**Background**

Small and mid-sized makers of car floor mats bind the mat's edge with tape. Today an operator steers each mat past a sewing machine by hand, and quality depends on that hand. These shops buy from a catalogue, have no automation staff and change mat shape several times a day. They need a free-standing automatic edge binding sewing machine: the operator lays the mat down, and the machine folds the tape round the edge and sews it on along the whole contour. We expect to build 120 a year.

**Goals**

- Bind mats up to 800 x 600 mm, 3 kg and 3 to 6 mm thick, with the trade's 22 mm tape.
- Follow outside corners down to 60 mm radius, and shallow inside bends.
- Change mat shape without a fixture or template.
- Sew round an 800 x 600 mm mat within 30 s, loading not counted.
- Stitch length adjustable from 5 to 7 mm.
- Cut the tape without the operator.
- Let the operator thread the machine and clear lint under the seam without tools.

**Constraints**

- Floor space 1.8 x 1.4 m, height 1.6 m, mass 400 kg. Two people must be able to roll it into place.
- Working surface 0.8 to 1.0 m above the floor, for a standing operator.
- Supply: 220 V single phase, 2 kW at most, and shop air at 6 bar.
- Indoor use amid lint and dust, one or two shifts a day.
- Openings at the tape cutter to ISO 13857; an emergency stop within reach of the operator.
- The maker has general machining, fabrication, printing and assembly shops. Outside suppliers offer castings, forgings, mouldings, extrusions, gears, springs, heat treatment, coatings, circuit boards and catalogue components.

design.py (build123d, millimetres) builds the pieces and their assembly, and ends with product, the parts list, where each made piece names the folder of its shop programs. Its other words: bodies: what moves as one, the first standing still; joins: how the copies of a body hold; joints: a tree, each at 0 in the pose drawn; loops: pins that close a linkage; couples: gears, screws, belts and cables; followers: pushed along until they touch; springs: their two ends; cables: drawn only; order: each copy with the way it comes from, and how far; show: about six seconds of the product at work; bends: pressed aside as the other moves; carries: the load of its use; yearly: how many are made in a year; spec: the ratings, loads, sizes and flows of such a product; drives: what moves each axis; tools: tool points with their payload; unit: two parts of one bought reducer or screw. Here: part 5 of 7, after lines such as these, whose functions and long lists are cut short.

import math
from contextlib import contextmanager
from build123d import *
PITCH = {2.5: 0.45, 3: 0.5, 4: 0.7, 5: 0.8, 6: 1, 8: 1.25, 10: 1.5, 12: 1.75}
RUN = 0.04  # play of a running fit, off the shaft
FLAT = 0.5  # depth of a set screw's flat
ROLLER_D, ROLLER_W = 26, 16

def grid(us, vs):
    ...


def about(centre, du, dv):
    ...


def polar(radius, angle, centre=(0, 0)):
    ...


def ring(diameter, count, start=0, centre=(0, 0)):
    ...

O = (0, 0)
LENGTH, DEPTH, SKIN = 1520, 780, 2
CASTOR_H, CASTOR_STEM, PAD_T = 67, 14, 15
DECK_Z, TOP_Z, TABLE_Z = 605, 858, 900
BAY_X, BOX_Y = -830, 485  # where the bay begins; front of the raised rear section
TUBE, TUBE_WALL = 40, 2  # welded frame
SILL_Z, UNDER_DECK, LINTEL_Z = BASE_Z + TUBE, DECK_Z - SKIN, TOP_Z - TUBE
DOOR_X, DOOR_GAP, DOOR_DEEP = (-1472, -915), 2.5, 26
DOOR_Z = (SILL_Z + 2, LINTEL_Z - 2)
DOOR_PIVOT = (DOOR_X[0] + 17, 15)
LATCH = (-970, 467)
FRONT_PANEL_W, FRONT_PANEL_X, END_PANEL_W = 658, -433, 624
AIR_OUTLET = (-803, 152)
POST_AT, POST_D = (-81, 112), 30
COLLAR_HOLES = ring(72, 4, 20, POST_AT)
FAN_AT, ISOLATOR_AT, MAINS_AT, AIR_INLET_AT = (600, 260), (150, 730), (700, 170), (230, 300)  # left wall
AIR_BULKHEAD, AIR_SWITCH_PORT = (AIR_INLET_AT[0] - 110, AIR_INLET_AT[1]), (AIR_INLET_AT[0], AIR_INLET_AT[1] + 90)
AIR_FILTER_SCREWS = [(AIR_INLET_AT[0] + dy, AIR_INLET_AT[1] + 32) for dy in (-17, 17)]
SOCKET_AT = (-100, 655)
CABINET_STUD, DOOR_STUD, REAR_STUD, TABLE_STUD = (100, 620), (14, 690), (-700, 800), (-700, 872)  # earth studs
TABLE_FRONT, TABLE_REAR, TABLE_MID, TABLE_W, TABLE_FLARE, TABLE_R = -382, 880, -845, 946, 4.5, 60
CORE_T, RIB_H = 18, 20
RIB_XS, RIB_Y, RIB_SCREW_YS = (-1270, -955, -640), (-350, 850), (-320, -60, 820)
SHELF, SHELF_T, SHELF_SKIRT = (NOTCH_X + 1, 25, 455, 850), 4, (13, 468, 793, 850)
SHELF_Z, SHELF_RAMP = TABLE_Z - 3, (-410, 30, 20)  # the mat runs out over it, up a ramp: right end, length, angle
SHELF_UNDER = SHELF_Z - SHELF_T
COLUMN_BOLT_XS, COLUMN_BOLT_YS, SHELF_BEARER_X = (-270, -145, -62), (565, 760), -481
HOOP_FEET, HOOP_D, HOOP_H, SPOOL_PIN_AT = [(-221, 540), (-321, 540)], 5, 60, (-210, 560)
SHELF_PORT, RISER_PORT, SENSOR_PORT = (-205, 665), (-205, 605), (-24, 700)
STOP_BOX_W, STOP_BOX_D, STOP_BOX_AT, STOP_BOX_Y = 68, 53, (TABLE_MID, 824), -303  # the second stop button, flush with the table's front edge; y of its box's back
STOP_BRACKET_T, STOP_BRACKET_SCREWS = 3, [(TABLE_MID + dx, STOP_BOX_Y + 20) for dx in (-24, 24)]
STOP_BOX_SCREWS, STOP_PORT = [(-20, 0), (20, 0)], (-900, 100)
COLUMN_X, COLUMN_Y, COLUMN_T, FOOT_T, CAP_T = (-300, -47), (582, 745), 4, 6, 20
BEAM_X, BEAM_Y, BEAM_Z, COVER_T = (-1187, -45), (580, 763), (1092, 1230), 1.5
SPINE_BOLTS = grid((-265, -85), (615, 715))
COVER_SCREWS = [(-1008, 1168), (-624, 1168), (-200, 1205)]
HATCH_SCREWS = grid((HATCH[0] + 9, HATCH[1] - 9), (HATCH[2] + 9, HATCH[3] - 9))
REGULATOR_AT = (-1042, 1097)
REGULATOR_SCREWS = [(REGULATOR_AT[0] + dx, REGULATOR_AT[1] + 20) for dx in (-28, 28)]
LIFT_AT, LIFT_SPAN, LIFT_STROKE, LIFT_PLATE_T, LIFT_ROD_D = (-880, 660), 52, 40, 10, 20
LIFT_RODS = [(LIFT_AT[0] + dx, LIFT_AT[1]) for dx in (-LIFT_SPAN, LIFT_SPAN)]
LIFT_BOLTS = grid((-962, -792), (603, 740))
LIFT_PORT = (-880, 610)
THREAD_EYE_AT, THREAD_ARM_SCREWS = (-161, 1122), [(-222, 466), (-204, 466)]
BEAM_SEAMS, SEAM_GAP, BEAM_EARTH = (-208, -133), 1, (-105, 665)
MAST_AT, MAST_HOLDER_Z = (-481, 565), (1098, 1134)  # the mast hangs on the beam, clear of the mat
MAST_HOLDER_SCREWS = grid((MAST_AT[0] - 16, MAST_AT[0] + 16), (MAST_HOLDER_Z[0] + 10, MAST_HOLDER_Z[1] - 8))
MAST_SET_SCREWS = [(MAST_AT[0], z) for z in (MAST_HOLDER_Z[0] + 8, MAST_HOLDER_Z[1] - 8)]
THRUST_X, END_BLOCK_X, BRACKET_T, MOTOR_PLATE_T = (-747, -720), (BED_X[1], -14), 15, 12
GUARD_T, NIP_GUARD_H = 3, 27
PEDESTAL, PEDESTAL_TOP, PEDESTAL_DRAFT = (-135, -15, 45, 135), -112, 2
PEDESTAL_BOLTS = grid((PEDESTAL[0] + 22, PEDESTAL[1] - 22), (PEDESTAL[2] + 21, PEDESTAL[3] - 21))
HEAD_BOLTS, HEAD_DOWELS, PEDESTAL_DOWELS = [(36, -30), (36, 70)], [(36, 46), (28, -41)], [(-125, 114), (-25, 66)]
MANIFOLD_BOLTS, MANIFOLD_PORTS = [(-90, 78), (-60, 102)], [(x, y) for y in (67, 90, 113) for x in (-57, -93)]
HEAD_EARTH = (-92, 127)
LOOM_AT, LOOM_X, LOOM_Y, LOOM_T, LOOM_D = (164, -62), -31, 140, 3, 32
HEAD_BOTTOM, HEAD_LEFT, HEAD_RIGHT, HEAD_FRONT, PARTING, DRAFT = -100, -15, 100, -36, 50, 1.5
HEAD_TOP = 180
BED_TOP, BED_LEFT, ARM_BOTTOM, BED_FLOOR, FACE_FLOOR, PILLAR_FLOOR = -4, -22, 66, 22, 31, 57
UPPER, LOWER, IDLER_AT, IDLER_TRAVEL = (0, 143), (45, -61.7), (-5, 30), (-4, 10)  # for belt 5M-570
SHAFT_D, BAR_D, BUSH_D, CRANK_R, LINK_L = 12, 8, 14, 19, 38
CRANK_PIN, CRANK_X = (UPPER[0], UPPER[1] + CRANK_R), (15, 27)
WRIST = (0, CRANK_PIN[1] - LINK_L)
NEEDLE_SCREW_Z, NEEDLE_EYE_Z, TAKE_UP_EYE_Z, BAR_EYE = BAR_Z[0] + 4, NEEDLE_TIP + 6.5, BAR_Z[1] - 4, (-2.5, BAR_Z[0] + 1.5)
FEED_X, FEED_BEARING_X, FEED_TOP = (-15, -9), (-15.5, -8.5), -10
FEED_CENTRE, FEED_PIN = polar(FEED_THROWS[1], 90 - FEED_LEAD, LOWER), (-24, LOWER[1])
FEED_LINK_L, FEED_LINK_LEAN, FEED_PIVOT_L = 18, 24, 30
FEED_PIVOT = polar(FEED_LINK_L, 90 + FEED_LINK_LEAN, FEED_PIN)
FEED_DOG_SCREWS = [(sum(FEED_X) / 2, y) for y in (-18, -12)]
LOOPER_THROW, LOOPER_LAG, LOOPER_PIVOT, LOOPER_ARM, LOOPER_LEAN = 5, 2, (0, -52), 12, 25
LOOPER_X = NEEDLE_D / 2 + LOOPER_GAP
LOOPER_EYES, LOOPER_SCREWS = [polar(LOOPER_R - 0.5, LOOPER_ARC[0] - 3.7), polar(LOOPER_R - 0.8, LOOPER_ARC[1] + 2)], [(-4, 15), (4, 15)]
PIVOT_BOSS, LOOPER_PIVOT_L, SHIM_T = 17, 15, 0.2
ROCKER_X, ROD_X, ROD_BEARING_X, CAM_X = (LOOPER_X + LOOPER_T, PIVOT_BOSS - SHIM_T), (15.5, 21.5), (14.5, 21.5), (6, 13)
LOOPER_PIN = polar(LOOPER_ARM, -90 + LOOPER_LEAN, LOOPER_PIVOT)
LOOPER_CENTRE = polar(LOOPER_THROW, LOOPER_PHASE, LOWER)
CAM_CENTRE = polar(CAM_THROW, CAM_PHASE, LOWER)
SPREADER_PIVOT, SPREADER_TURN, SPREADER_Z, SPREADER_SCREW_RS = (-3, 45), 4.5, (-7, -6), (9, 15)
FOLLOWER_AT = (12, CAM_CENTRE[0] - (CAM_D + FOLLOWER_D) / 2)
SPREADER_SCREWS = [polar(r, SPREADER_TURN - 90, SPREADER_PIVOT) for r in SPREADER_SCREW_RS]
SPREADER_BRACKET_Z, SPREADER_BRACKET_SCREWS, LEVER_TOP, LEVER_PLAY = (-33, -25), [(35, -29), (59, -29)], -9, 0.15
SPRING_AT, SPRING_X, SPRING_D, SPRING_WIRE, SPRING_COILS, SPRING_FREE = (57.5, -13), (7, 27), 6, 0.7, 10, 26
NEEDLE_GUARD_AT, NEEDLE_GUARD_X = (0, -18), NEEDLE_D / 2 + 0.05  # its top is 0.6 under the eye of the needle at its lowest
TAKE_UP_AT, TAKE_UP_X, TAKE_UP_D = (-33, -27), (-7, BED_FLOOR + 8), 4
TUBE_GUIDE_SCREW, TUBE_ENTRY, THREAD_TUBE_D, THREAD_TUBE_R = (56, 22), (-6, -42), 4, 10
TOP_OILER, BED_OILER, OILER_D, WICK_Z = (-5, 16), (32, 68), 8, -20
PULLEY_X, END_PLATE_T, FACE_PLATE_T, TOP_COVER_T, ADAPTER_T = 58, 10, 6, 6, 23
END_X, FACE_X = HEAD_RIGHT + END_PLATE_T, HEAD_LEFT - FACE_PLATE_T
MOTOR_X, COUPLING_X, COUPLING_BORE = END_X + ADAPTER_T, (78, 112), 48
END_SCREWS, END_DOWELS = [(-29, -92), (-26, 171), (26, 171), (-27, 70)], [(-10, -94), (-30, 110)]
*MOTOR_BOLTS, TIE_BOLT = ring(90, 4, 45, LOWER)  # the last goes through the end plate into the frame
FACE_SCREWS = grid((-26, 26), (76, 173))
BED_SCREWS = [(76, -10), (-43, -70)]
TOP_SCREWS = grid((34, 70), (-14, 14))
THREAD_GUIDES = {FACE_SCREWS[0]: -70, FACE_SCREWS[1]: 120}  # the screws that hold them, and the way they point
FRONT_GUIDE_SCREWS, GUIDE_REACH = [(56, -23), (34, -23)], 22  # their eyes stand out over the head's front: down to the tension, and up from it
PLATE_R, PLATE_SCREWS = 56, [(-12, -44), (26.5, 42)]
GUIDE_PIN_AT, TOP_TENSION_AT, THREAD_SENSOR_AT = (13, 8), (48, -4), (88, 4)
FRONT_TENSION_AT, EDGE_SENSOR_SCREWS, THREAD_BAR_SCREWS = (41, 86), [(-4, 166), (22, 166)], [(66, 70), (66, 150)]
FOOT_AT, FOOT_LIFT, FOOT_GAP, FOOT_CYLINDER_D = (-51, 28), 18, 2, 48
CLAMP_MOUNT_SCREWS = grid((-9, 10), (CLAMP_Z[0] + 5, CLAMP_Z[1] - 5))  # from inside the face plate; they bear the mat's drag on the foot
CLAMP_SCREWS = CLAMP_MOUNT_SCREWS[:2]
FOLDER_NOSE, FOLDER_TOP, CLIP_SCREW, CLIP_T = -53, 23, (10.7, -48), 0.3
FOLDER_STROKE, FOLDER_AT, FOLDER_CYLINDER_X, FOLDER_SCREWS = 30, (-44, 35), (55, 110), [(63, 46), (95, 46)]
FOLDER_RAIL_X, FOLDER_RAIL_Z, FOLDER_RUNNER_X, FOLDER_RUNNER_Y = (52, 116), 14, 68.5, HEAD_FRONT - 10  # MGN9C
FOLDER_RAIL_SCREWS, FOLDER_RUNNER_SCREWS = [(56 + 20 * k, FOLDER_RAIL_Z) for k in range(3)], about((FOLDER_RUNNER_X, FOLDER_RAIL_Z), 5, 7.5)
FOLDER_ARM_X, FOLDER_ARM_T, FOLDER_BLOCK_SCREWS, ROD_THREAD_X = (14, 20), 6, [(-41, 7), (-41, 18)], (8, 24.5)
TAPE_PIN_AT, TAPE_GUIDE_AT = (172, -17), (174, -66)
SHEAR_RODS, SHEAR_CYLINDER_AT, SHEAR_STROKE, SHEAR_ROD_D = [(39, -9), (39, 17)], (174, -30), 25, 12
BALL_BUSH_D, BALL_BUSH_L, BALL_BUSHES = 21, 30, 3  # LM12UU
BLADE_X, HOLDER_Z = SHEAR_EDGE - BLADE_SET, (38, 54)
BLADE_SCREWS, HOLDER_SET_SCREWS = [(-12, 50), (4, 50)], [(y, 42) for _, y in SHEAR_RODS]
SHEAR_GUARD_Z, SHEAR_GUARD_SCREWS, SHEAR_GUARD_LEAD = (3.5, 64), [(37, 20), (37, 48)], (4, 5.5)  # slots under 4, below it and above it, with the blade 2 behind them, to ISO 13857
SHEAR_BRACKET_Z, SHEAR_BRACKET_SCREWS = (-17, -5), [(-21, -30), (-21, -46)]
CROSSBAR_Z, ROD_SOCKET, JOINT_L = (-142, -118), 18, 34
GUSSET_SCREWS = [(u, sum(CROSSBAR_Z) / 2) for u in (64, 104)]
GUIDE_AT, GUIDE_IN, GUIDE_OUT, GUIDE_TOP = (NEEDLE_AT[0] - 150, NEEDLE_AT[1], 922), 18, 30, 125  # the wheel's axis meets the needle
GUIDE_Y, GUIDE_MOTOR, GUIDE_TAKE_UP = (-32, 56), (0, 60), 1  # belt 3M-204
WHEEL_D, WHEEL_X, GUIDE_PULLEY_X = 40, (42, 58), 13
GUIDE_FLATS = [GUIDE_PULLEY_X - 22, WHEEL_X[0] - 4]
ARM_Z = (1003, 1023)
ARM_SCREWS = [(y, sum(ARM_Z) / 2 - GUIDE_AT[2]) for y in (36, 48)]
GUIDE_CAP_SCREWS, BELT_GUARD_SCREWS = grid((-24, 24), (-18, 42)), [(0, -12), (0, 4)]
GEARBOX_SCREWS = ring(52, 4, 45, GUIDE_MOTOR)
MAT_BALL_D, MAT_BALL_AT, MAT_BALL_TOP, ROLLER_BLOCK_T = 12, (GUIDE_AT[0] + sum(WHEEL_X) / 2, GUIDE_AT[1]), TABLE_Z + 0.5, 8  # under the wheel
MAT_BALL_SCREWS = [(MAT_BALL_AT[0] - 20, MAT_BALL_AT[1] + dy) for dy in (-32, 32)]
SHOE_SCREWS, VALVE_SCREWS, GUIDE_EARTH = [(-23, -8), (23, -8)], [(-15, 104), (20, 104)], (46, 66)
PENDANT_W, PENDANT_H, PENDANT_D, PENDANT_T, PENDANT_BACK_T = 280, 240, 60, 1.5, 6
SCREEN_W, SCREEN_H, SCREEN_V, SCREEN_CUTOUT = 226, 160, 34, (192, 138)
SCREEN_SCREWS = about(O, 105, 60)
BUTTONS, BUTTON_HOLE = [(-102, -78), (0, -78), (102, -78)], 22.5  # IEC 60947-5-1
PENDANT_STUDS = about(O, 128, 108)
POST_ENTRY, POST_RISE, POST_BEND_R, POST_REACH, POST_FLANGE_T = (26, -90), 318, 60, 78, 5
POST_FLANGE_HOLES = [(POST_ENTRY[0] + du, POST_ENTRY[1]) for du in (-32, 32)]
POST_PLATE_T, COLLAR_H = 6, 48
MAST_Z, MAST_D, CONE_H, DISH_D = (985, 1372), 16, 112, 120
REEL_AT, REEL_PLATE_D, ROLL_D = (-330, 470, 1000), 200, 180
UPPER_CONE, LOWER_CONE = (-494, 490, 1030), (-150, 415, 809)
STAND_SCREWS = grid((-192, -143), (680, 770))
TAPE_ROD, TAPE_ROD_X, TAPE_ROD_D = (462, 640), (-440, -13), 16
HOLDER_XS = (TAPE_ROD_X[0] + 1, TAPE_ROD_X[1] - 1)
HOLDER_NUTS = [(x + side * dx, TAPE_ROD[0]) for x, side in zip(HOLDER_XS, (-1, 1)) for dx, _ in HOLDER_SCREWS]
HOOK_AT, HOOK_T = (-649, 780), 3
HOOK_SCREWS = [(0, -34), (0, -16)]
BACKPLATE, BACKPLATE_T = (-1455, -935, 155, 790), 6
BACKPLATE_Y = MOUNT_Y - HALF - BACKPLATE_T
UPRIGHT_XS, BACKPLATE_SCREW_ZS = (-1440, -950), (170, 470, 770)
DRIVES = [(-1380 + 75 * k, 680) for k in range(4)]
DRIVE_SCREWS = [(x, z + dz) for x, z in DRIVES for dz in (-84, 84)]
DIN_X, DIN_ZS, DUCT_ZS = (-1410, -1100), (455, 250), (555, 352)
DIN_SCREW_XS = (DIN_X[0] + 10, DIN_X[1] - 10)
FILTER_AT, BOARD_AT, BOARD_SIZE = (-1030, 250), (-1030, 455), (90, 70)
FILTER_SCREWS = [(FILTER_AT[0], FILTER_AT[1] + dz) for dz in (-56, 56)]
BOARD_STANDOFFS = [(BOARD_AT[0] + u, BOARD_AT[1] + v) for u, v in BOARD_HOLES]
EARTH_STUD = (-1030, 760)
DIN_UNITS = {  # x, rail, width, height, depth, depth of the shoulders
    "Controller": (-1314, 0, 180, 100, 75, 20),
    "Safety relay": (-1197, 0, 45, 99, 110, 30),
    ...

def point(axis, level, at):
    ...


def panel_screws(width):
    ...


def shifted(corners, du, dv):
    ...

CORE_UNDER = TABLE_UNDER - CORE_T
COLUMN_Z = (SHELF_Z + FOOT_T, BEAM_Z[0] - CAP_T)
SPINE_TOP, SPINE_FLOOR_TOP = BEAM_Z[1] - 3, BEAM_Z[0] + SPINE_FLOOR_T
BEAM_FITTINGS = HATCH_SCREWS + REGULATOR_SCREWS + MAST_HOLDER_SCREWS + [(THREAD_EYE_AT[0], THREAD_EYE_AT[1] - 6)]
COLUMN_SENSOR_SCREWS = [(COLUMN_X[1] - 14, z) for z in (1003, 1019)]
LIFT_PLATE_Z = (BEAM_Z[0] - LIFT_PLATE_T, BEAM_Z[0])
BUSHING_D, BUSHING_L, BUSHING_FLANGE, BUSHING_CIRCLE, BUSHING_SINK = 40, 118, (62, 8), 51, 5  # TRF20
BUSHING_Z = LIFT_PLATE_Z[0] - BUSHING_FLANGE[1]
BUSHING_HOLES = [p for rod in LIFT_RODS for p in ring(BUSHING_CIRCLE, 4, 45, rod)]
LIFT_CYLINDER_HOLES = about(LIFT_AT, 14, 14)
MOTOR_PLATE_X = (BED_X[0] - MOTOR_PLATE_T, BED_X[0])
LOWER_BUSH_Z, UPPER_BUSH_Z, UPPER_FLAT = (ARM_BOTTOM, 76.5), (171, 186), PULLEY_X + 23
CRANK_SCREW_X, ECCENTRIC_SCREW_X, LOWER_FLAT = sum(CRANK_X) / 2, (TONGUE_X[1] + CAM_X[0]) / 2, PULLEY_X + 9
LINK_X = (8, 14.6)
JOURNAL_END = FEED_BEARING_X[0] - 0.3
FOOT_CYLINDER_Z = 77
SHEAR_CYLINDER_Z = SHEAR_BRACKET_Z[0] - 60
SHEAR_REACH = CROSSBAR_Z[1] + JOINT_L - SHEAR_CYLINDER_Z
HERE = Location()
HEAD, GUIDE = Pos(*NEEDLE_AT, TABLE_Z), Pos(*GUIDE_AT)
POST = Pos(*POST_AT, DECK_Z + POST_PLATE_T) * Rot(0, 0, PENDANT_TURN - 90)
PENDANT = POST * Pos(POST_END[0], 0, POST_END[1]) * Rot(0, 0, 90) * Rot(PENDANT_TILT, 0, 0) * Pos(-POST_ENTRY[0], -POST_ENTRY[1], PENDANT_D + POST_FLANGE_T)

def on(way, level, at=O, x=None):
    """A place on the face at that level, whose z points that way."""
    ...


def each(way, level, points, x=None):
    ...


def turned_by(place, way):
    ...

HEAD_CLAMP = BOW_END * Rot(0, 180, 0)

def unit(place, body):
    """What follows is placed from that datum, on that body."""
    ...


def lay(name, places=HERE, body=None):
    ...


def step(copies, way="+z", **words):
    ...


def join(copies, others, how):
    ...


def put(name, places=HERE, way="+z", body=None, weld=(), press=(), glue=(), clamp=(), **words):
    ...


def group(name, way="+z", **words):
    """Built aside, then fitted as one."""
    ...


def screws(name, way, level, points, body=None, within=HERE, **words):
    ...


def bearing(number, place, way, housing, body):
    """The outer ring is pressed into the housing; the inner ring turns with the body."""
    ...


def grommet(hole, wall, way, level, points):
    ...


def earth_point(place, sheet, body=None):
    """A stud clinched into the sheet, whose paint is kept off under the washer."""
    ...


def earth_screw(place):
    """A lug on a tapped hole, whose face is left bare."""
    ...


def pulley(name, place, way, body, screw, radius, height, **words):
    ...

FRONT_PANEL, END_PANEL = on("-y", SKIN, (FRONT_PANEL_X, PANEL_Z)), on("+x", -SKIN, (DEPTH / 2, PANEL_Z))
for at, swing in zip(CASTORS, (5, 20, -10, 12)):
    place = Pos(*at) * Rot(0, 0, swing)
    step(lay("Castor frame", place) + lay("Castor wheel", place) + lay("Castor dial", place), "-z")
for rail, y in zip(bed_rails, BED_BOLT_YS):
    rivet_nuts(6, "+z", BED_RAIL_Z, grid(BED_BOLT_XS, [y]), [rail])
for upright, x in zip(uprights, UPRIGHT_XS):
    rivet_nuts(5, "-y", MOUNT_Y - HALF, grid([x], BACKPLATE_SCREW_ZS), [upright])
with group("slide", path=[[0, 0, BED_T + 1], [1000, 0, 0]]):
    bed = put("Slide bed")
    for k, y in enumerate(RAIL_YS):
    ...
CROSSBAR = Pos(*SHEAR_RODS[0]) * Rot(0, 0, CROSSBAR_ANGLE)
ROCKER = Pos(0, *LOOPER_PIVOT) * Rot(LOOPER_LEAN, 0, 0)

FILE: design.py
with group("head"):
    frame = put("Head frame")
    put("Upper bush", on("+z", UPPER_BUSH_Z[0]), press=frame)
    put("Lower bush", on("+z", LOWER_BUSH_Z[0]), path=[[0, 0, -20], [-60, 0, 0]], press=frame)
    put("Oiler", [on("+z", HEAD_TOP, TOP_OILER), on("+z", BED_TOP, BED_OILER)], press=frame, travel=20)
    put("Dowel 6x18", each("-z", HEAD_BOTTOM + 9, HEAD_DOWELS), "-z", press=frame)
    put("Dowel 5x16", each("+x", HEAD_RIGHT - 8, END_DOWELS), "+x", press=frame)
    for k in reversed(range(BALL_BUSHES)):
        put("Ball bush", each("+z", HEAD_BOTTOM + k * BALL_BUSH_L, SHEAR_RODS), "-z")
    put("Head plate", way="-z")
    screws("Cap screw M8x25", "-z", PEDESTAL_TOP, HEAD_BOLTS)
    upper_rings = bearing(6001, on("+x", FACE_FLOOR + 1, UPPER), "-x", frame, "upper shaft")
    lower_rings = bearing(6001, on("-x", PILLAR_FLOOR - 1, LOWER), "+x", frame, "main shaft")
    with group("lower shaft", "+x", travel=130):  # a tube through the bed's empty seat backs the inner ring
        lower_shaft = put("Lower shaft", Pos(0, *LOWER), body="main shaft", press=lower_rings)
        pulley("Lower pulley", on("+x", PULLEY_X, LOWER, "+z"), "+x", "main shaft", "Set screw M5x12", 7 - FLAT, 9)
        put("Key", Pos(0, *LOWER), body="main shaft")
    join(bearing(6001, on("+x", BED_FLOOR, LOWER), "-x", frame, "main shaft"), lower_shaft, "press")  # pressed on both rings at once, with shaft and frame backed
    with group("upper shaft", "-x"):
        upper_shaft = put("Upper shaft", Pos(0, *UPPER), body="upper shaft")
        crank = put("Crank", Pos(0, *UPPER), "-x", "upper shaft")
        screws("Set screw M6x12", "-z", UPPER[1] - SHAFT_D / 2 + FLAT - 12, [(CRANK_SCREW_X, 0)], "upper shaft")
        put("Hard dowel 6x18", on("+x", LINK_X[0] + 0.3, CRANK_PIN), "-x", "upper shaft", press=crank)
    with group("head belt", "+x"):  # the belt is hung on the upper pulley, and slides over the lower one as that goes on its shaft
        put("Upper pulley", on("+x", PULLEY_X, UPPER, "+z"), body="upper shaft")
        put("Head belt", in_place="wound")
    screws("Set screw M5x8", "+z", UPPER[1] + SHAFT_D / 2 - FLAT + 8, [(UPPER_FLAT, UPPER[0])], "upper shaft")
    with group("end plate", "+x"):
        end_plate = put("End plate")
        put("Idler post", on("-x", HEAD_RIGHT, IDLER_AT), "-x")
        put("Washer M8", on("+x", END_X, IDLER_AT), "+x")
        screws("Cap screw M8x20", "+x", END_X + 1.6, [IDLER_AT])
        place = on("-x", PULLEY_X + ROLLER_W + 2, IDLER_AT)
        step(lay("Roller stud", place) + lay("Roller", place, "belt idler"), "-x")
    screws("Cap screw M5x16", "+x", END_X - 5.5, END_SCREWS)
    join(upper_rings + bearing(6001, on("-x", END_X, UPPER), "+x", end_plate, "upper shaft"), upper_shaft, "press")
    put("Handwheel", Pos(0, *UPPER), "+x", "upper shaft")
    screws("Set screw M5x8", "+z", UPPER[1] + SHAFT_D / 2 - FLAT + 8, [(END_X + 7, 0)], "upper shaft")
    put("Motor adapter", on("+x", END_X, LOWER), "+x")
    with group("sewing motor", "+x"):
        place = on("-x", MOTOR_X, LOWER, "+y")
        rotor = step(lay("Sewing motor", place) + lay("Sewing encoder", place) + lay("Sewing rotor", place, "main shaft"))[2:]
        put("Shaft coupling", on("+x", COUPLING_X[0], LOWER), "-x", "main shaft", clamp=rotor + lower_shaft)
    screws("Cap screw M6x40", "+x", MOTOR_X + 8, MOTOR_BOLTS, travel=140)
    screws("Cap screw M6x55", "+x", MOTOR_X + 8, [TIE_BOLT], travel=160)

    # Bed. Crank, rod, cam and feed run on sealed ball and needle bearings; the rocking pins, the cam follower and the needle bar are oiled by wicks.
    put("Hard dowel 5x28", on("+x", NEEDLE_GUARD_X, NEEDLE_GUARD_AT), "-x", glue=frame)  # the needle guard: set to the needle, and held by retaining compound
    put("Takeup pin", on("-x", TAKE_UP_X[1], TAKE_UP_AT, "+z"), "-x", glue=frame)
    with group("eccentric", "-x"):
        eccentric = put("Eccentric", Pos(0, *LOWER), body="main shaft")
        cam = on("+x", CAM_X[0], CAM_CENTRE)
        join(step(lay("Bearing 6805 outer", cam, "main shaft") + lay("Bearing 6805 inner", cam, "main shaft"), "-x")[1:], eccentric, "press")
        with group("looper rod", "+x"):
            unit(HEAD, "looper rod")
            rod = put("Looper rod")
            put("Hard dowel 5x16", on("-x", ROD_X[1], LOOPER_PIN), "-x", press=rod)
            join(bearing(6805, on("+x", ROD_BEARING_X[0], LOOPER_CENTRE), "+x", rod, "main shaft"), eccentric, "press")
            unit(HEAD, "head")
    screws("Set screw M5x5", "+z", LOWER[1] + SHAFT_D / 2 - FLAT + 5, [(ECCENTRIC_SCREW_X, LOWER[0])], "main shaft")
    put("Shim", on("-x", PIVOT_BOSS, LOOPER_PIVOT), "-x")  # it is chosen to set the looper's gap; the wave washer holds the rocker against it
    with group("looper", "-x"):
        put("Looper rocker", ROCKER, body="looper")
        put("Looper", ROCKER, "-x", "looper")
        screws("Button screw M3x8", "-x", LOOPER_X, LOOPER_SCREWS, "looper", ROCKER)
    put("Shim", on("-x", ROCKER_X[0], LOOPER_PIVOT), "-x")
    put("Wave washer", on("+x", PIVOT_BOSS - LOOPER_PIVOT_L, LOOPER_PIVOT), "-x")
    put("Looper pivot", on("-x", PIVOT_BOSS, LOOPER_PIVOT), "-x")
    put("Spreader spring", on("+x", SPRING_X[0], SPRING_AT), "-x")
    with group("spreader", "-x"):
        put("Spreader bracket")
        with group("spreader lever"):
            lever = put("Spreader lever", body="spreader")
            put("Hard dowel 5x60", on("-z", LEVER_TOP - 0.5, FOLLOWER_AT), "-z", "spreader", press=lever)
            put("Spreader", body="spreader")
            screws("Button screw M3x6", "+z", SPREADER_Z[1], SPREADER_SCREWS, "spreader")
        put("Spreader pivot", on("+z", SPREADER_BRACKET_Z[1], SPREADER_PIVOT))
    screws("Cap screw M4x12", "-x", BED_FLOOR - 5, SPREADER_BRACKET_SCREWS)
    put("Feed link", Pos(0, *FEED_PIVOT) * Rot(FEED_LINK_LEAN, 0, 0), "-x", "feed link")
    put("Feed pivot", on("-x", BED_FLOOR, FEED_PIVOT), "-x")
    with group("feed", "-x"):
        unit(HEAD, "feed")
        bar = put("Feed bar")
        put("Hard dowel 8x28", on("+x", FEED_X[0], FEED_PIN), "+x", press=bar)
        rings = bearing(6902, on("+x", FEED_BEARING_X[0], FEED_CENTRE), "-x", bar, "main shaft")
        put("Feed crank", Pos(0, *FEED_CENTRE), "+x", "main shaft", press=rings)
        unit(HEAD, "head")
    put("End washer", on("+x", JOURNAL_END, LOWER), "-x", "main shaft")
    screws("Flat screw M5x25", "-x", JOURNAL_END - 4, [LOWER], "main shaft")
    put("Feed dog", body="feed", path=[[0, 0, 12], [-80, 0, 0]])
    screws("Button screw M3x8", "+z", FEED_TOP + 3, FEED_DOG_SCREWS, "feed")
    put("Bed cover", way="-x")
    screws("Thumb screw", "-x", BED_LEFT - SKIN, BED_SCREWS, travel=20)
    put("Needle plate", path=[[0, 0, 6], [-130, 0, 0]])
    screws("Flat screw M4x10", "+z", 0, PLATE_SCREWS)

    # Shear
    put("Shear bracket", way="+x")
    screws("Cap screw M6x20", "+x", END_X + 12, SHEAR_BRACKET_SCREWS)
    place = on("+z", SHEAR_CYLINDER_Z, SHEAR_CYLINDER_AT)
    step(lay("Shear cylinder", place) + lay("Shear piston", place, "shear"), "-z")
    screws("Cap screw M6x20", "+z", SHEAR_BRACKET_Z[1], about(SHEAR_CYLINDER_AT, 17, 17))
    put("Floating joint", on("+z", SHEAR_CYLINDER_Z + SHEAR_REACH, SHEAR_CYLINDER_AT), "-z", "shear")
    put("Tape pin", on("+z", SHEAR_BRACKET_Z[0], TAPE_PIN_AT))
    put("Tape guide", on("+z", SHEAR_BRACKET_Z[1], TAPE_GUIDE_AT))
    put("Blade holder", way="-y", body="shear")
    with group("crossbar", "-z", travel=200):
        put("Crossbar", CROSSBAR, body="shear")
        put("Gusset", CROSSBAR, turned_by(CROSSBAR, "-y"), "shear")
        screws("Button screw M4x12", "-y", -14, GUSSET_SCREWS, "shear", CROSSBAR)
        put("Shear rod", [Pos(*at) for at in SHEAR_RODS], body="shear")
        screws("Cap screw M6x20", "-z", CROSSBAR_Z[0], SHEAR_RODS, "shear")
    screws("Cap screw M8x30", "-z", CROSSBAR_Z[0] + 8.5, [SHEAR_CYLINDER_AT], "shear")
    screws("Set screw M5x12", "-x", SHEAR_RODS[0][0] - SHEAR_ROD_D / 2 + FLAT - 12, HOLDER_SET_SCREWS, "shear", travel=20)
    put("Shear blade", body="shear", path=[[0, 0, 4], [-60, 0, 0]])
    screws("Button screw M3x6", "-x", BLADE_X, BLADE_SCREWS, "shear")
    put("Shear guard", way="-x")
    screws("Button screw M3x8", "-x", PARTING - GUARD_T, SHEAR_GUARD_SCREWS)

    # Needle bar, folder and foot
    with group("needle link", "-x"):
        put("Needle bearing", on("+x", LINK_X[0] + 0.3, CRANK_PIN), "-x", "needle link", press=put("Needle link", Pos(0, *CRANK_PIN), body="needle link"))
    put("Bar clamp", Pos(0, *WRIST), "-x", "needle")
    put("Felt washer", on("+z", LOWER_BUSH_Z[1]), path=[[0, 0, 10], [-60, 0, 0]])
    with group("needle bar", travel=230):
        put("Needle bar", body="needle")
        put("Needle", way="-z", body="needle")
        screws("Set screw M2.5x2.5", "-y", -3.5, [(0, NEEDLE_SCREW_Z)], "needle")
    screws("Set screw M5x6", "-x", -(BAR_D - RUN) / 2 - 6, [WRIST], "needle")
    runner = lay("Folder runner", body="folder")
    step(lay("Folder rail") + runner, "-y")
    screws("Cap screw M3x8", "-y", HEAD_FRONT - 3, FOLDER_RAIL_SCREWS[2:])
    screws("Cap screw M3x8", "-y", HEAD_FRONT - 3, FOLDER_RAIL_SCREWS[:2], aside={runner[0]: [FOLDER_STROKE, 0, 0]})
    with group("folder cylinder", "-y"):
        step(lay("Folder cylinder") + lay("Folder piston", body="folder"))
        put("Nut M4", on("+x", FOLDER_ARM_X[1], FOLDER_AT, "+z"), "-x", "folder")
        put("Nut M4", on("-x", FOLDER_ARM_X[0], FOLDER_AT, "+z"), "-x", "folder")
    screws("Cap screw M3x20", "-y", FOLDER_AT[0] - 8, FOLDER_SCREWS)
    with group("folder", "-y"):
        join(put("Folder block", body="folder"), put("Folder", way="-x", body="folder"), "solder")  # silver-brazed with a torch
        put("Tape clip", body="folder")
        screws("Button screw M3x5", "+z", FOLDER_TOP + CLIP_T, [CLIP_SCREW], "folder")
        put("Folder arm", way="+x", body="folder")
        screws("Flat screw M3x10", "+x", FOLDER_ARM_X[1], FOLDER_BLOCK_SCREWS, "folder")
    screws("Cap screw M3x5", "-y", FOLDER_RUNNER_Y - FOLDER_ARM_T + 3.5, FOLDER_RUNNER_SCREWS, "folder")
    with group("face", "-x"):
        put("Face plate")
        clamp = put("Cylinder clamp", way="-x")
        screws("Flat screw M4x12", "+x", HEAD_LEFT, CLAMP_MOUNT_SCREWS)
    put("Thread guide", [on("-x", FACE_X, at, (0, *polar(1, angle))) for at, angle in THREAD_GUIDES.items()], "-x")
    screws("Button screw M4x14", "-x", FACE_X - COVER_T, list(THREAD_GUIDES))
    screws("Button screw M4x14", "-x", FACE_X, [at for at in FACE_SCREWS if at not in THREAD_GUIDES])
    put("Presser foot", way="-x", body="foot")
    place = on("+z", FOOT_CYLINDER_Z, FOOT_AT)
    join(step(lay("Foot cylinder", place) + lay("Foot cylinder cap", place) + lay("Foot piston", place, "foot"))[:1], clamp, "clamp")
    screws("Cap screw M4x25", "-x", FOOT_AT[0] - 13, CLAMP_SCREWS)
    screws("Set screw M5x6", "-x", FOOT_AT[0] - 12 + FLAT, [(FOOT_AT[1], FOOT_GAP + 17)], "foot")
    put("Top cover")
    screws("Cap screw M4x8", "+z", HEAD_TOP + TOP_COVER_T - 3, TOP_SCREWS)
    put("Thread tube", way="+y", glue=frame)
    put("Thread guide", on("+z", HEAD_TOP + TOP_COVER_T, TUBE_GUIDE_SCREW, "+y"))
    put("Thread guide", each("+z", HEAD_TOP + TOP_COVER_T, FRONT_GUIDE_SCREWS, "-y"))
    screws("Button screw M4x6", "+z", HEAD_TOP + TOP_COVER_T + COVER_T, [TUBE_GUIDE_SCREW, *FRONT_GUIDE_SCREWS])
    put("Thread pin", on("+z", HEAD_TOP, GUIDE_PIN_AT))
    put("Top tension", on("+z", HEAD_TOP + TOP_COVER_T, TOP_TENSION_AT))
    put("Thread sensor", on("+z", HEAD_TOP + TOP_COVER_T, THREAD_SENSOR_AT))
    put("Front tension", on("-y", HEAD_FRONT, FRONT_TENSION_AT), "-y")
    put("Thread bar", way="-y")
    screws("Button screw M3x8", "-y", HEAD_FRONT - 4, THREAD_BAR_SCREWS)
    put("Edge sensor", way="-y")
    screws("Button screw M3x8", "-y", HEAD_FRONT - 3, EDGE_SENSOR_SCREWS)
screws("Cap screw M8x25", "+z", HEAD_BOTTOM, PEDESTAL_BOLTS[:2])
with group("loom bracket", path=[[-12, 12, 0], [0, 0, 400]]):
    put("Cable clamp", HEAD_CLAMP, "-x", press=put("Loom bracket"), travel=30)
screws("Cap screw M8x25", "+z", HEAD_BOTTOM + LOOM_T, PEDESTAL_BOLTS[2:])
put("Manifold", Pos(0, 0, HEAD_BOTTOM))
screws("Cap screw M4x25", "+z", HEAD_BOTTOM + 14, MANIFOLD_BOLTS)
earth_screw(on("+z", HEAD_BOTTOM, HEAD_EARTH, "+y"))

# Tape rod, lower thread stand and plug in the bay
unit(HERE, "frame")
put("Inner rod holder", Pos(HOLDER_XS[0], TAPE_ROD[0], DECK_Z) * Rot(0, 0, 180))
put("Outer rod holder", Pos(HOLDER_XS[1], TAPE_ROD[0], DECK_Z))

screws("Button screw M4x12", "+z", DECK_Z + 4, HOLDER_NUTS)
put("Stand bracket", way="-y", travel=40)
screws("Button screw M4x12", "-y", BOX_Y - 3, STAND_SCREWS)
put("Wall plug", on("+z", SOCKET_AT[1], (SOCKET_AT[0], BOX_Y)), "-y")
put("Ring nut", on("+y", BOX_Y + SKIN, SOCKET_AT), path=[[0, 60, 0], [0, 0, 400]])
put("Tape rod", Pos(0, *TAPE_ROD), "+x")
screws("Set screw M4x8", "+z", TAPE_ROD[1] + TAPE_ROD_D / 2 + 8, grid((HOLDER_XS[0] + 6, HOLDER_XS[1] - 6), TAPE_ROD[:1]))


def thread_stand(at, spindle):
    x, y, z = at
    dish = put("Dish", Pos(x, y, z))
    put(spindle, Pos(x, y, z - 12))
    put("Nut M5", Pos(x, y, z + 3))
    join(step(lay("Cone core", Pos(x, y, z + 3)) + lay("Cone thread", Pos(x, y, z + 3)))[:1], dish, "rests")


put("Stand boss", Pos(LOWER_CONE[0], LOWER_CONE[1], LOWER_CONE[2] - 3), "-y")
thread_stand(LOWER_CONE, "Long spindle")

# Table, shelf and column
with group("table", path=[[0, 0, 1], [-160, 0, 0], [0, 0, 400]]):
    table = put("Table top")
    with group("skirt", "-z"):
        earth_point(on("-y", TABLE_REAR, TABLE_STUD), put("Table skirt", weld=table))
    put("Table core", way="-z", glue=table)
UNDER_TABLE = [[0, 0, -22], [0, -140, 0], [0, 0, -20], [200, 0, 0], [0, -600, 0]]
with group("mat ball", path=UNDER_TABLE):
    put("Roller block")
    place = on("+z", CORE_UNDER, MAT_BALL_AT)
    step(lay("Ball housing", place) + lay("Mat ball", place, "mat ball"))
screws("Wood screw 4.2x19", "-z", CORE_UNDER - ROLLER_BLOCK_T, MAT_BALL_SCREWS, path=[[0, 0, -20], [0, -120, 0], *UNDER_TABLE[2:]])
screws("Wood screw 4.2x16", "-z", TOP_Z + SKIN + RIB_H - TUBE_WALL, grid(RIB_XS, RIB_SCREW_YS), travel=40)
with group("table stop", "-z"):
    put("Stop bracket")
    place = on("-y", STOP_BOX_Y, STOP_BOX_AT)
    step(lay("Stop box", place) + lay("Stop box button", place * Pos(0, 0, STOP_BOX_D)), "-y")
    screws("Button screw M4x10", "+y", STOP_BOX_Y + STOP_BRACKET_T, shifted(STOP_BOX_SCREWS, *STOP_BOX_AT))
screws("Wood screw 4.2x16", "-z", CORE_UNDER - STOP_BRACKET_T, STOP_BRACKET_SCREWS)
with group("shelf"):
    shelf = put("Shelf")
    put("Shelf skirt", way="-z", weld=shelf)
    put("Thread hoop", Pos(*HOOP_FEET[0], SHELF_UNDER), weld=shelf)
    grommet(9, SHELF_T, "+z", SHELF_UNDER, [SENSOR_PORT])
screws("Flat screw M5x16", "+z", SHELF_Z, grid([SHELF_BEARER_X], COLUMN_BOLT_YS))
with group("column"):
    foot = put("Column foot")
    grommet(60, FOOT_T, "+z", SHELF_Z, [SHELF_PORT])
    shell = put("Column shell", weld=foot)
    back = put("Column back", weld=foot + shell)
    put("Column cap", weld=shell + back)
    grommet(60, CAP_T, "+z", COLUMN_Z[1], [SHELF_PORT])
screws("Button screw M8x25", "+z", COLUMN_Z[0], grid(COLUMN_BOLT_XS, COLUMN_BOLT_YS[:1]))
put("Lock washer M8", each("+z", COLUMN_Z[0], grid(COLUMN_BOLT_XS, COLUMN_BOLT_YS[1:])))  # they bite through the paint, and so earth column and shelf
screws("Button screw M8x25", "+z", COLUMN_Z[0] + 0.8, grid(COLUMN_BOLT_XS, COLUMN_BOLT_YS[1:]))
put("Spool pin", on("+z", SHELF_Z, SPOOL_PIN_AT))
put("Thread arm")
screws("Button screw M4x8", "+z", SHELF_Z + SHELF_T, THREAD_ARM_SCREWS)
put("Column sensor", way="+y")
screws("Cap screw M4x20", "+y", COLUMN_Y[1] + 14, COLUMN_SENSOR_SCREWS)

# Beam, lift and guide
with group("beam"):
    put("Spine", weld=put("Spine floor"))
    with group("lift", "-z"):
        put("Lift plate")
        grommet(34, LIFT_PLATE_T, "+z", LIFT_PLATE_Z[0], [LIFT_PORT])
        put("Linear bushing", each("+z", BUSHING_Z, LIFT_RODS), "-z")
        screws("Cap screw M5x16", "-z", BUSHING_Z + BUSHING_SINK, BUSHING_HOLES)
        place = on("+z", BEAM_Z[0], LIFT_AT)
        step(lay("Lift cylinder", place) + lay("Lift piston", place, "guide"))
        screws("Cap screw M6x20", "-z", LIFT_PLATE_Z[0], LIFT_CYLINDER_HOLES)
    screws("Cap screw M8x20", "-z", LIFT_PLATE_Z[0], LIFT_BOLTS)
    put("Lift rod", each("+z", ARM_Z[1], LIFT_RODS), "-z", "guide")
    with group("guide", "-z"):
        unit(GUIDE, "guide")
        motor_cheek = put("Motor cheek")
        place = on("+x", -GUIDE_OUT, GUIDE_MOTOR)
        step(lay("Guide gearbox", place) + lay("Guide motor", place) + lay("Guide output", place, "guide output"), "-x")
        screws("Button screw M5x20", "+x", -GUIDE_IN, GEARBOX_SCREWS)
        pulley("Gearbox pulley", on("-x", GUIDE_PULLEY_X, GUIDE_MOTOR, "-y"), "+x", "guide output", "Set screw M4x5", 7, 22)
        put("Guide arm", GUIDE.inverse(), "+x")
        screws("Cap screw M5x20", "-x", -GUIDE_OUT + 5.5, ARM_SCREWS)
        wheel_cheek = put("Wheel cheek", way="+x")
        screws("Cap screw M5x20", "+x", GUIDE_OUT - 5.5, ARM_SCREWS)
        put("Guide pulley", on("-x", GUIDE_PULLEY_X, O, "-y"), "-z", "guide wheel")
        put("Guide belt", on("-x", GUIDE_PULLEY_X, O, "+z"), in_place="wound")
        with group("guide shaft", "+x"):  # the bearing goes on the shaft by its inner ring, and into the cheek by its outer ring
            shaft = put("Guide shaft", Rot(90, 0, 0), body="guide wheel")
            join(bearing(6000, on("-x", GUIDE_OUT), "-x", wheel_cheek, "guide wheel"), shaft, "press")
        join(bearing(6000, on("+x", -GUIDE_OUT), "-x", motor_cheek, "guide wheel"), shaft, "press")  # pressed on both rings at once, with shaft and cheeks backed
        put("Guide wheel", Rot(90, 0, 0), "+x", "guide wheel")
        screws("Set screw M4x5", "-y", FLAT - 10, grid(GUIDE_FLATS, [0]), "guide wheel")
        put("Shaft collar", way="-x", body="guide wheel")
        screws("Set screw M4x5", "+z", 10, [(-37, 0)], "guide wheel")
        put("Guide shoe", way="-x")
        screws("Cap screw M4x25", "-x", -47.5, SHOE_SCREWS)
        put("Lift valve", way="-x")
        screws("Cap screw M4x25", "-x", -48, VALVE_SCREWS)
        earth_screw(on("-x", -GUIDE_OUT, GUIDE_EARTH, "-z"))
        with group("guide cap"):
            put("Guide cap")
            put("Belt guard", way="-z")
            screws("Button screw M4x10", "-z", GUIDE_TOP - SKIN, BELT_GUARD_SCREWS)
        screws("Cap screw M5x16", "+z", GUIDE_TOP + 6.5, GUIDE_CAP_SCREWS)
    unit(HERE, "frame")
    screws("Cap screw M8x25", "-z", ARM_Z[0] + 8.5, LIFT_RODS, "guide")
    screws("Cap screw M6x25", "-z", ARM_Z[0] + 6.5, [LIFT_AT], "guide")
screws("Cap screw M10x25", "+z", SPINE_FLOOR_TOP, SPINE_BOLTS)
earth_screw(on("+z", SPINE_FLOOR_TOP, BEAM_EARTH, "-y"))
with group("beam cover"):
    front = put("Beam front")
    strips = [put(name, way="+y", weld=front)[0] for name in ("Beam top", "Beam lid", "Beam tail")]
    put("Beam rear", way="+y", weld=strips)
screws("Black screw M4x6", "-y", BEAM_Y[0], COVER_SCREWS)
screws("Black screw M4x6", "+y", BEAM_Y[1], COVER_SCREWS)
put("Hatch", way="-y", travel=30)
screws("Button screw M4x10", "-y", BEAM_Y[0] - 3, HATCH_SCREWS)
place = Pos(REGULATOR_AT[0], BEAM_Y[0], REGULATOR_AT[1])
step(lay("Regulator", place) + lay("Regulator nut", place) + lay("Gauge", place), "-y")
screws("Button screw M4x10", "-y", BEAM_Y[0] - 2, REGULATOR_SCREWS)
put("Thread eye", Pos(THREAD_EYE_AT[0], BEAM_Y[0], THREAD_EYE_AT[1]), "-y")
screws("Button screw M4x8", "-y", BEAM_Y[0] - COVER_T, BEAM_FITTINGS[-1:])

# Mast, upper thread stand and tape reel
put("Mast holder", way="-y")
screws("Cap screw M4x16", "-y", BEAM_Y[0] - 8, MAST_HOLDER_SCREWS)
put("Mast", travel=400)
screws("Set screw M6x8", "-y", MAST_AT[1] - MAST_D / 2 - 8, MAST_SET_SCREWS)
for name, (_, _, z) in (("Cone arm", UPPER_CONE), ("Reel arm", REEL_AT)):
    put(name, path=[[0, 0, MAST_Z[0] - z - 2], [0, -60, 0]])
    screws("Set screw M6x8", "-x", MAST_AT[0] - MAST_D / 2 - 8, [(MAST_AT[1], z - 6)])
thread_stand(UPPER_CONE, "Short spindle")
x, y, z = REEL_AT
reel = put("Reel plate", Pos(x, y, z))
put("Short spindle", Pos(x, y, z - 12))
put("Nut M5", Pos(x, y, z + 3))
join(put("Tape roll", Pos(x, y, z + 3), travel=200), reel, "rests")

# Pendant
put("Post plate")
grommet(22, POST_PLATE_T + SKIN + 10, "+z", UNDER_DECK - 10, [POST_AT])
put("Post collar", on("+z", DECK_Z + POST_PLATE_T, POST_AT))
screws("Button screw M6x30", "+z", DECK_Z + POST_PLATE_T + 12, COLLAR_HOLES)
with group("pendant"):
    post = put("Post", POST)
    unit(PENDANT, "frame")
    put("Post flange", weld=post)
    grommet(22, POST_FLANGE_T, "+z", -PENDANT_D - POST_FLANGE_T, [POST_ENTRY])
    with group("console"):
        case = put("Pendant case", Rot(180, 0, 0))
        put("Pendant stud", each("+z", PENDANT_BACK_T - PENDANT_D, PENDANT_STUDS), "-z", weld=case)
        panel, glass = step(lay("Touch panel", Pos(0, SCREEN_V)) + lay("Screen glass", Pos(0, SCREEN_V)))
        join([glass], [panel], "glue")
        screws("Button screw M3x5", "-z", -PENDANT_T, shifted(SCREEN_SCREWS, 0, SCREEN_V), travel=80)
        for name, at in zip(("Stop button", "Start button", "Selector"), BUTTONS):
            put(name, Pos(*at))
        put("Ring nut", each("-z", -PENDANT_T, BUTTONS), "-z")
        put("Pendant back", way="-z")
        screws("Button screw M4x14", "-z", -PENDANT_D, PENDANT_STUDS)
    screws("Button screw M6x12", "-z", -PENDANT_D - POST_FLANGE_T, POST_FLANGE_HOLES)
    unit(HERE, "frame")
screws("Set screw M6x12", "+y", POST_AT[1] + POST_D / 2 + 12, [(POST_AT[0], DECK_Z + POST_PLATE_T + z) for z in (20, 33)])

# Controls
LEFT_IN, THROUGH_DOOR = -LENGTH + SKIN, [[200, 0, 0], [0, -800, 0]]
put("Fan", on("+x", LEFT_IN, FAN_AT), path=THROUGH_DOOR)
put("Fan filter", on("-x", -LENGTH, FAN_AT), "-x")
screws("Button screw M4x20", "-x", -LENGTH - 8, about(FAN_AT, 52.5, 52.5))
put("Air filter", on("-x", -LENGTH, AIR_INLET_AT, "-y"), "-x")
screws("Button screw M5x10", "+x", LEFT_IN, AIR_FILTER_SCREWS, path=THROUGH_DOOR)
grommet(7, SKIN, "-x", LEFT_IN, [AIR_SWITCH_PORT])
put("Air coupling", on("-x", -LENGTH, AIR_BULKHEAD), "-x")
put("Lock nut M14x1", on("+x", LEFT_IN, AIR_BULKHEAD), path=THROUGH_DOOR)
tap, tap_lever = (lay(name, on("-y", 0, AIR_OUTLET)) for name in ("Air tap", "Tap lever"))
step(tap + tap_lever, "-y")
join(tap_lever, tap, "press")
put("Lock nut M14x1", on("+y", SKIN, AIR_OUTLET), path=[[0, 60, 0], [0, 0, 150], [300, 0, 0], [0, -300, 0]])
put("Isolator", on("-x", -LENGTH, ISOLATOR_AT), "-x")
put("Ring nut", on("+x", LEFT_IN, ISOLATOR_AT), path=THROUGH_DOOR)
put("Mains gland", on("-x", -LENGTH, MAINS_AT), "-x")
put("Gland nut", on("+x", LEFT_IN, MAINS_AT), path=THROUGH_DOOR)
with group("electrical plate", "-y", travel=500):
    backplate = put("Backplate")
    put("Standoff", each("-y", BACKPLATE_Y + BACKPLATE_T, BOARD_STANDOFFS), "+y", press=backplate)
    put("Valve board", on("-y", BACKPLATE_Y - 8, BOARD_AT), "-y")
    screws("Button screw M3x8", "-y", BACKPLATE_Y - 9.6, BOARD_STANDOFFS)
    put("Servo drive", each("-y", BACKPLATE_Y, DRIVES), "-y")
    screws("Button screw M4x10", "-y", BACKPLATE_Y - 3, DRIVE_SCREWS)
    put("Mains filter", on("-y", BACKPLATE_Y, FILTER_AT), "-y")
    put("Wire duct", each("-y", BACKPLATE_Y, grid([0], DUCT_ZS)), "-y")
    screws("Button screw M4x8", "-y", BACKPLATE_Y - 1.5, FILTER_SCREWS + grid(DIN_SCREW_XS, DUCT_ZS))
    din = put("DIN rail", each("-y", BACKPLATE_Y, grid([0], DIN_ZS)), "-y")
    screws("Button screw M4x8", "-y", BACKPLATE_Y - 1, grid(DIN_SCREW_XS, DIN_ZS))
    earth_screw(on("-y", BACKPLATE_Y, EARTH_STUD))
    for name, (x, row, *_) in DIN_UNITS.items():
        put(name, on("-y", BACKPLATE_Y - 7.5, (x, DIN_ZS[row])), "-y", clamp=[din[row]])  # by its spring clip, which is not drawn
screws("Button screw M5x16", "-y", BACKPLATE_Y, grid(UPRIGHT_XS, BACKPLATE_SCREW_ZS))

# Door, panels and blow gun
put("Door washer", [on("+z", SILL_Z, DOOR_PIVOT)], "-y")
with group("door", "-y"):
    door = put("Door", on("+y", 0, (DOOR_X[0] + DOOR_GAP, DOOR_Z[1])), body="door")
    earth_point(on("+x", DOOR_X[0] + DOOR_GAP, DOOR_STUD), door, "door")
    place = Pos(LATCH[0], 0, LATCH[1])
    join(step(lay("Latch body", place, "door") + lay("Latch spindle", place, "latch"), "-y")[:1], door, "clamp")  # its back clamp is not drawn
put("Door pivot", on("+z", SILL_Z, DOOR_PIVOT), path=[[0, 0, 30], [0, 80, 0], [0, 0, 150], [900, 0, 0], [0, -300, 0]])
put("Door pivot", on("-z", LINTEL_Z, DOOR_PIVOT), path=[[0, 0, -30], [0, 80, 0], [0, 0, -400], [900, 0, 0], [0, -300, 0]])
THROUGH_PANEL = [[0, 60, 0], [0, 0, -150], [500, 0, 0], [0, -300, 0]]
put("Latch tongue", place, body="latch", path=THROUGH_PANEL)
screws("Button screw M4x8", "+y", 31.5, [(LATCH[0], LATCH[1] + 20)], "latch", path=THROUGH_PANEL)
for name, place, width in (("Front panel", FRONT_PANEL, FRONT_PANEL_W), ("End panel", END_PANEL, END_PANEL_W)):
    put(name, place, turned_by(place, "+z"))
    screws("Button screw M6x12", "+z", SKIN, panel_screws(width), within=place)
hook = put("Gun hook", Pos(HOOK_AT[0], -HOOK_T, HOOK_AT[1]), "-y")
screws("Button screw M4x12", "-y", -HOOK_T, shifted(HOOK_SCREWS, *HOOK_AT))
GUN_AT, PLUG_AT, FERRITE_AT = (HOOK_AT[0], -52, HOOK_AT[1]), (-310, -10, 240), (-295, -10, 302)
gun = [lay(name, Pos(*GUN_AT))[0] for name in ("Blow gun", "Gun trigger", "Gun coupler")]
join(step(gun, path=[[0, 0, 12.5], [0, -100, 0]])[:1], hook, "rests")
put("Lead plug", Pos(*PLUG_AT) * Rot(0, 24, 0), "-y")
put("Ferrite", Pos(*FERRITE_AT), "-y")


# ---------------------------------------------------------------- pieces

STEEL, SHEET, STAINLESS, ALUMINIUM, BRONZE, C45, IRON = "mild steel S235", "steel DC01", "stainless steel 304", "aluminium 6061-T6", "phosphor bronze", "steel C45", "cast iron"
WHITE, BROWN, BLACK, GREY, YELLOW = "#dcd9d5 paint", "#8a5f3c paint", "#25272b paint", "#97999b paint", "#e0b020 paint"
BRIGHT, SATIN, BLACKENED = "stainless steel", "aluminium", "blackened steel"

MADE = [
    (STEEL, WHITE, "Long rail, Sill rail, Lintel rail, Cross rail, Bay rail, Bed rail, Door rail, End rail, Tall post, Short post, Stub post, Upright, Table rib, Bearer, Shelf bearer, Castor pad, Post backing, Door block, Front panel frame, End panel frame"),
    (SHEET, WHITE, "Front skin, Cheek, Right skin, Left skin, Rear skin, Floor, Deck, Trough, Bay wall, Partition, Top skin, Door, Pendant case"),
    (STEEL, WHITE, "Pendant stud, Pendant back"),
    (SHEET, BROWN, "Front panel, End panel"),
    (STAINLESS, BRIGHT, "Table top, Table skirt, Shelf, Shelf skirt, Post, Post flange, Post plate, Mast, Tape pin, Thread pin, Short spindle, Long spindle, Stand bracket, Stand boss, Gun hook, Rating plate, Folder, Folder block, Thread bar, Thread guide, Thread eye, Thread arm, Thread hoop, Thread tube, Takeup pin, Guide shaft, Bed shim"),
    ("plywood", "plywood", "Table core"),
    (STEEL, BLACK, "Column shell, Column back, Column foot, Column cap, Spine, Spine floor"),
    (SHEET, BLACK, "Beam front, Beam rear, Beam top, Beam lid, Beam tail, Hatch, Belt guard, Dish, Reel plate"),
    (SHEET, GREY, "Lint tray, Bed cover"),
    (STEEL, "#a01820 paint", "Gusset"),
    ("PETG", "black plastic", "Gear guard, Nip guard"),
    ("PETG", "#b8bbbe plastic", "Shear guard"),
    (STEEL, "zinc steel", "Lift plate, Head plate, Loom bracket, Chain foot, Chain post, Idler post, Latch tongue, Stop bracket"),
    (STEEL, BLACKENED, "Slide bed, Dog, Swivel plate, Spreader bracket"),
    (ALUMINIUM, SATIN, "Guide arm, Motor cheek, Wheel cheek, Guide cap, Carriage, Nut bracket, Thrust block, Motor plate, Swivel hub, Pinion housing, Face plate, End plate, Top cover, Cylinder clamp, Crossbar, Cone arm, Reel arm, Roller block, Folder arm, Motor adapter, Handwheel, Backplate"),
    (ALUMINIUM, "#1e1f22 paint", "End block, Stop block, Motor bridge, Shear bracket, Post collar, Mast holder"),
    (ALUMINIUM, GREY, "Guide shoe, Inner rod holder"),
    (ALUMINIUM, YELLOW, "Outer rod holder"),
    (ALUMINIUM, "#d8bc78 paint", "Tape rod"),
    (IRON, GREY, "Head frame, Pedestal"),
    (C45, "steel", "Swivel gear, Pinion, Upper shaft, Lower shaft, Needle bar, Presser foot, Eccentric, Feed crank"),
    (C45, BLACKENED, "Crank, Feed bar, Feed dog, Bar clamp, Looper rod, Blade holder, End washer, Screw spacer, Bearing spacer, Hub spacer, Shaft collar"),
    ("hardened shaft steel", "chrome", "Lift rod, Shear rod"),
    (BRONZE, "bronze", "Lower bush, Upper bush, Needle link, Feed link, Looper rocker, Spreader lever"),
    ("tool steel O1", BLACKENED, "Needle plate"),
    ("tool steel O1", "steel", "Shear blade, Looper, Spreader"),
    ("stainless spring steel 301", BRIGHT, "Tape clip"),
    ("spring steel", "steel", "Spreader spring"),
    ("FR4", "green", "Valve board"),
]


def thread(d, axis, points, start, end, male=False, pitch=None):
    return [{"male": male, "d": d, "pitch": pitch or PITCH[d], "from": list(point(axis, start, p)), "to": list(point(axis, end, p))} for p in points]


def bought(name, finish, grams, *threads):
    return {"bought": name, "finish": finish, "grams": grams, **({"threads": sum(threads, [])} if threads else {})}


CASTOR, LATCH_UNIT, REGULATOR = "levelling castor 60 mm, M12 stem, 250 kg", "flush quarter-turn cabinet latch with detent, square drive and back clamp", "air regulator G1/4 with backflow check, gauge and bracket, 0.1 to 2 bar"
GUIDEWAY, BALL_SCREW, RING = "linear guide HGR20 x 700 with two HGH20CA blocks", "ball screw SFU1610 x 740 with nut", "crossed roller bearing RU66, sealed"
SERVO, SEWING_SERVO = "AC servo motor 60 flange 400 W 220 V 1.27 N m with absolute encoder", "AC servo motor 80 flange 750 W 220 V 2.4 N m with encoder"
GEARMOTOR, CONE, SCREEN = "AC servo gearmotor 200 W 220 V with planetary gearbox 5:1 and encoder", "cone of bonded nylon thread", "touch panel 8 inch 24 V 8 W"
LIFT_AIR, FOOT_AIR = "compact air cylinder 25 x 40 with reed switches", "round air cylinder 25 x 18 with reed switches and a ball-spline rod, which does not turn"
FOLDER_AIR, SHEAR_AIR = "block air cylinder 10 x 30 with reed switches and threaded rod", "compact air cylinder 32 x 25 with reed switches"
SMALL_GUIDEWAY, BALL_UNIT = "miniature linear guide MGN9 x 64 with one MGN9C block, 7 N m static", "ball transfer unit, 12 ball, M8 stud, 200 N"
ROLLER, GUN, TAP = "stud roller 26 x 16 on sealed ball bearings, M8", "blow gun G1/4 with quick coupler", "bulkhead ball valve G1/4 with quick coupling, M14 x 1"
TENSION, TENSION_STUD = "thread tension assembly, M6 stud", thread(6, "z", [O], 0, -6, True)
BARREL = thread(22, "z", [O], 0, -16, True, 1)
STOP_STATION = "emergency stop station, button with two NC contacts in a closed box 68 x 68 x 53 with two M4 inserts in its back"
DARK, RED, BEIGE = "black plastic", "#d02020 plastic", "#c9c9c4 plastic"

BOUGHT = {
    "Castor frame": bought(CASTOR, "#c8c2ae paint", 420, thread(12, "z", [O], CASTOR_H, CASTOR_H + CASTOR_STEM, True)),
    "Castor wheel": bought(CASTOR, DARK, 90),
    "Castor dial": bought(CASTOR, "#7a1820 plastic", 60),
    "Latch body": bought(LATCH_UNIT, "chrome", 150),
    "Latch spindle": bought(LATCH_UNIT, "zinc steel", 6, thread(4, "y", [(0, 20)], 31.3, 21)),
    "Door pivot": bought("shoulder screw 8 x 6, M6", "steel", 10, thread(6, "z", [O], 0, -11, True)),
    "Door washer": bought("sintered bronze thrust washer 8 x 16 x 2", "bronze", 2),
    "Looper pivot": bought("shoulder screw 8 x 15, M6 with 9 of thread, set with thread lock", "steel", 13, thread(6, "z", [O], 0, -9, True)),
    "Feed pivot": bought("shoulder screw ISO 7379 10 x 30, M8", "steel", 33, thread(8, "z", [O], 0, -13, True)),
    "Spreader pivot": bought("shoulder screw 6 x 16, M5", "steel", 7, thread(5, "z", [O], 0, -8, True)),
    "Spool pin": bought("shoulder screw ISO 7379 8 x 50, M6", BLACKENED, 27, thread(6, "z", [O], 0, -11, True)),
    "Tape guide": bought("shoulder screw ISO 7379 8 x 30, M6", "steel", 19, thread(6, "z", [O], 0, -11, True)),
    "Thumb screw": bought("captive knurled thumb screw M4 x 10", BRIGHT, 6, thread(4, "z", [O], 0, -10, True)),
    "Shim": bought("hardened shim DIN 988 8 x 14 x 0.2", "steel", 0.2),
    "Wave washer": bought("wave spring washer for bearing preload 8.4 x 12.5 x 0.15, three waves, free height 1.2, 15 N at 0.85", BLACKENED, 0.1),
    "Needle bearing": bought("drawn-cup needle roller bearing HK0606, greased", "steel", 1.5),
    "Ball bush": bought("linear ball bushing LM12UU", "steel", 42),
    "Bearing 7001 outer": bought("angular contact ball bearing 7001, sealed, for a matched pair", "steel", 15),
    "Bearing 7001 inner": bought("angular contact ball bearing 7001, sealed, for a matched pair", "steel", 7),
    "Oiler": bought("press-in ball oiler 8", "brass", 3),
    "Felt washer": bought("oil felt washer 8 x 26 x 3", "#d8d0b8 plastic", 0.5) | {"material": "felt"},
    "Shaft coupling": bought("clamp-type disc coupling 44 x 34, bores 14 and 19 with keyways, 12 N m", SATIN, 110),
    "Key": bought("parallel key DIN 6885 A 5 x 5 x 12", "steel", 2.1),
    "Floating joint": bought("floating joint M8 for an air cylinder", "nickel", 95, thread(8, "z", [O], 0, 11, True), thread(8, "z", [O], -JOINT_L, 16 - JOINT_L)),
    "Roller stud": bought(ROLLER, "steel", 18, thread(8, "z", [O], 0, -10, True)),
    "Roller": bought(ROLLER, "steel", 45),
    "Ball housing": bought(BALL_UNIT, "zinc steel", 32, thread(8, "z", [O], 0, -ROLLER_BLOCK_T, True)),
    "Mat ball": bought(BALL_UNIT, "chrome", 7),
    "Home switch": bought("inductive proximity switch M8 x 1, 24 V PNP, 2 mm", "nickel", 12, thread(8, "z", [O], 0, 40, True, 1)),
    "Tape roll": bought("roll of binding tape 22 mm, 40 m", "#2a2a2c plastic", 300) | {"prop": True},
    "Regulator": bought(REGULATOR, DARK, 200, thread(10, "y", [(0, -24)], -50, -42, pitch=1)),
    "Regulator nut": bought(REGULATOR, RED, 8),
    "Gauge": bought(REGULATOR, "#56668c plastic", 60, thread(10, "y", [(0, -24)], -50, -43, True, 1)),
    "Column sensor": bought("photoelectric mat sensor 24 V PNP", "#b89a40 plastic", 30),
    "Linear bushing": bought("flanged linear ball bushing TRF20, triple length", "steel", 800),
    "Lift cylinder": bought(LIFT_AIR, SATIN, 220, thread(6, "z", about(O, 14, 14), 0, 12)),
    "Lift piston": bought(LIFT_AIR, "chrome", 90, thread(6, "z", [O], ARM_Z[1] - BEAM_Z[0], ARM_Z[1] - BEAM_Z[0] + 16)),
    "Guide wheel": bought("omni wheel 40 x 16 with polyurethane cross rollers, bore 10", "#d8c080 plastic", 60, thread(4, "z", [(WHEEL_X[0] - 4, 0)], 11, 5)),
    "Guide gearbox": bought(GEARMOTOR, BRIGHT, 700, thread(5, "z", ring(52, 4, 45), 0, -10)),
    "Guide motor": bought(GEARMOTOR, "black paint", 1235),
    "Guide output": bought(GEARMOTOR, "steel", 65),
    "Lift valve": bought("spring-return solenoid valve 5/2 24 V 2.5 W with speed controller", GREY, 140),
    "Rail": bought(GUIDEWAY, "steel", 1550),
    "Rail block": bought(GUIDEWAY, BLACKENED, 300, thread(5, "z", about(O, 18, 16), 30, 24)),
    "Ball screw": bought(BALL_SCREW, "steel", 1080, thread(12, "x", [O], MOTOR_PLATE_X[0] + 52, THRUST_X[0] - 1, True, 1)),
    "Ball nut": bought(BALL_SCREW, "steel", 240),
    "Coupling": bought("clamp-type disc coupling 30 x 36, bores 10 and 14", SATIN, 55),
    "Buffer": bought("rubber buffer 15 x 10, M5 stud", "black rubber", 6, thread(5, "z", [O], 0, -10, True)),
    "Limit switch": bought("flat inductive proximity switch 24 V PNP, 5 mm", DARK, 20),
    "Servo 400": bought(SERVO, "black paint", 1290),
    "Servo 400 rotor": bought(SERVO, "steel", 60),
    "Sewing motor": bought(SEWING_SERVO, SATIN, 2300),
    "Sewing encoder": bought(SEWING_SERVO, DARK, 200),
    "Sewing rotor": bought(SEWING_SERVO, "steel", 125),
    "Outer ring": bought(RING, "steel", 380),
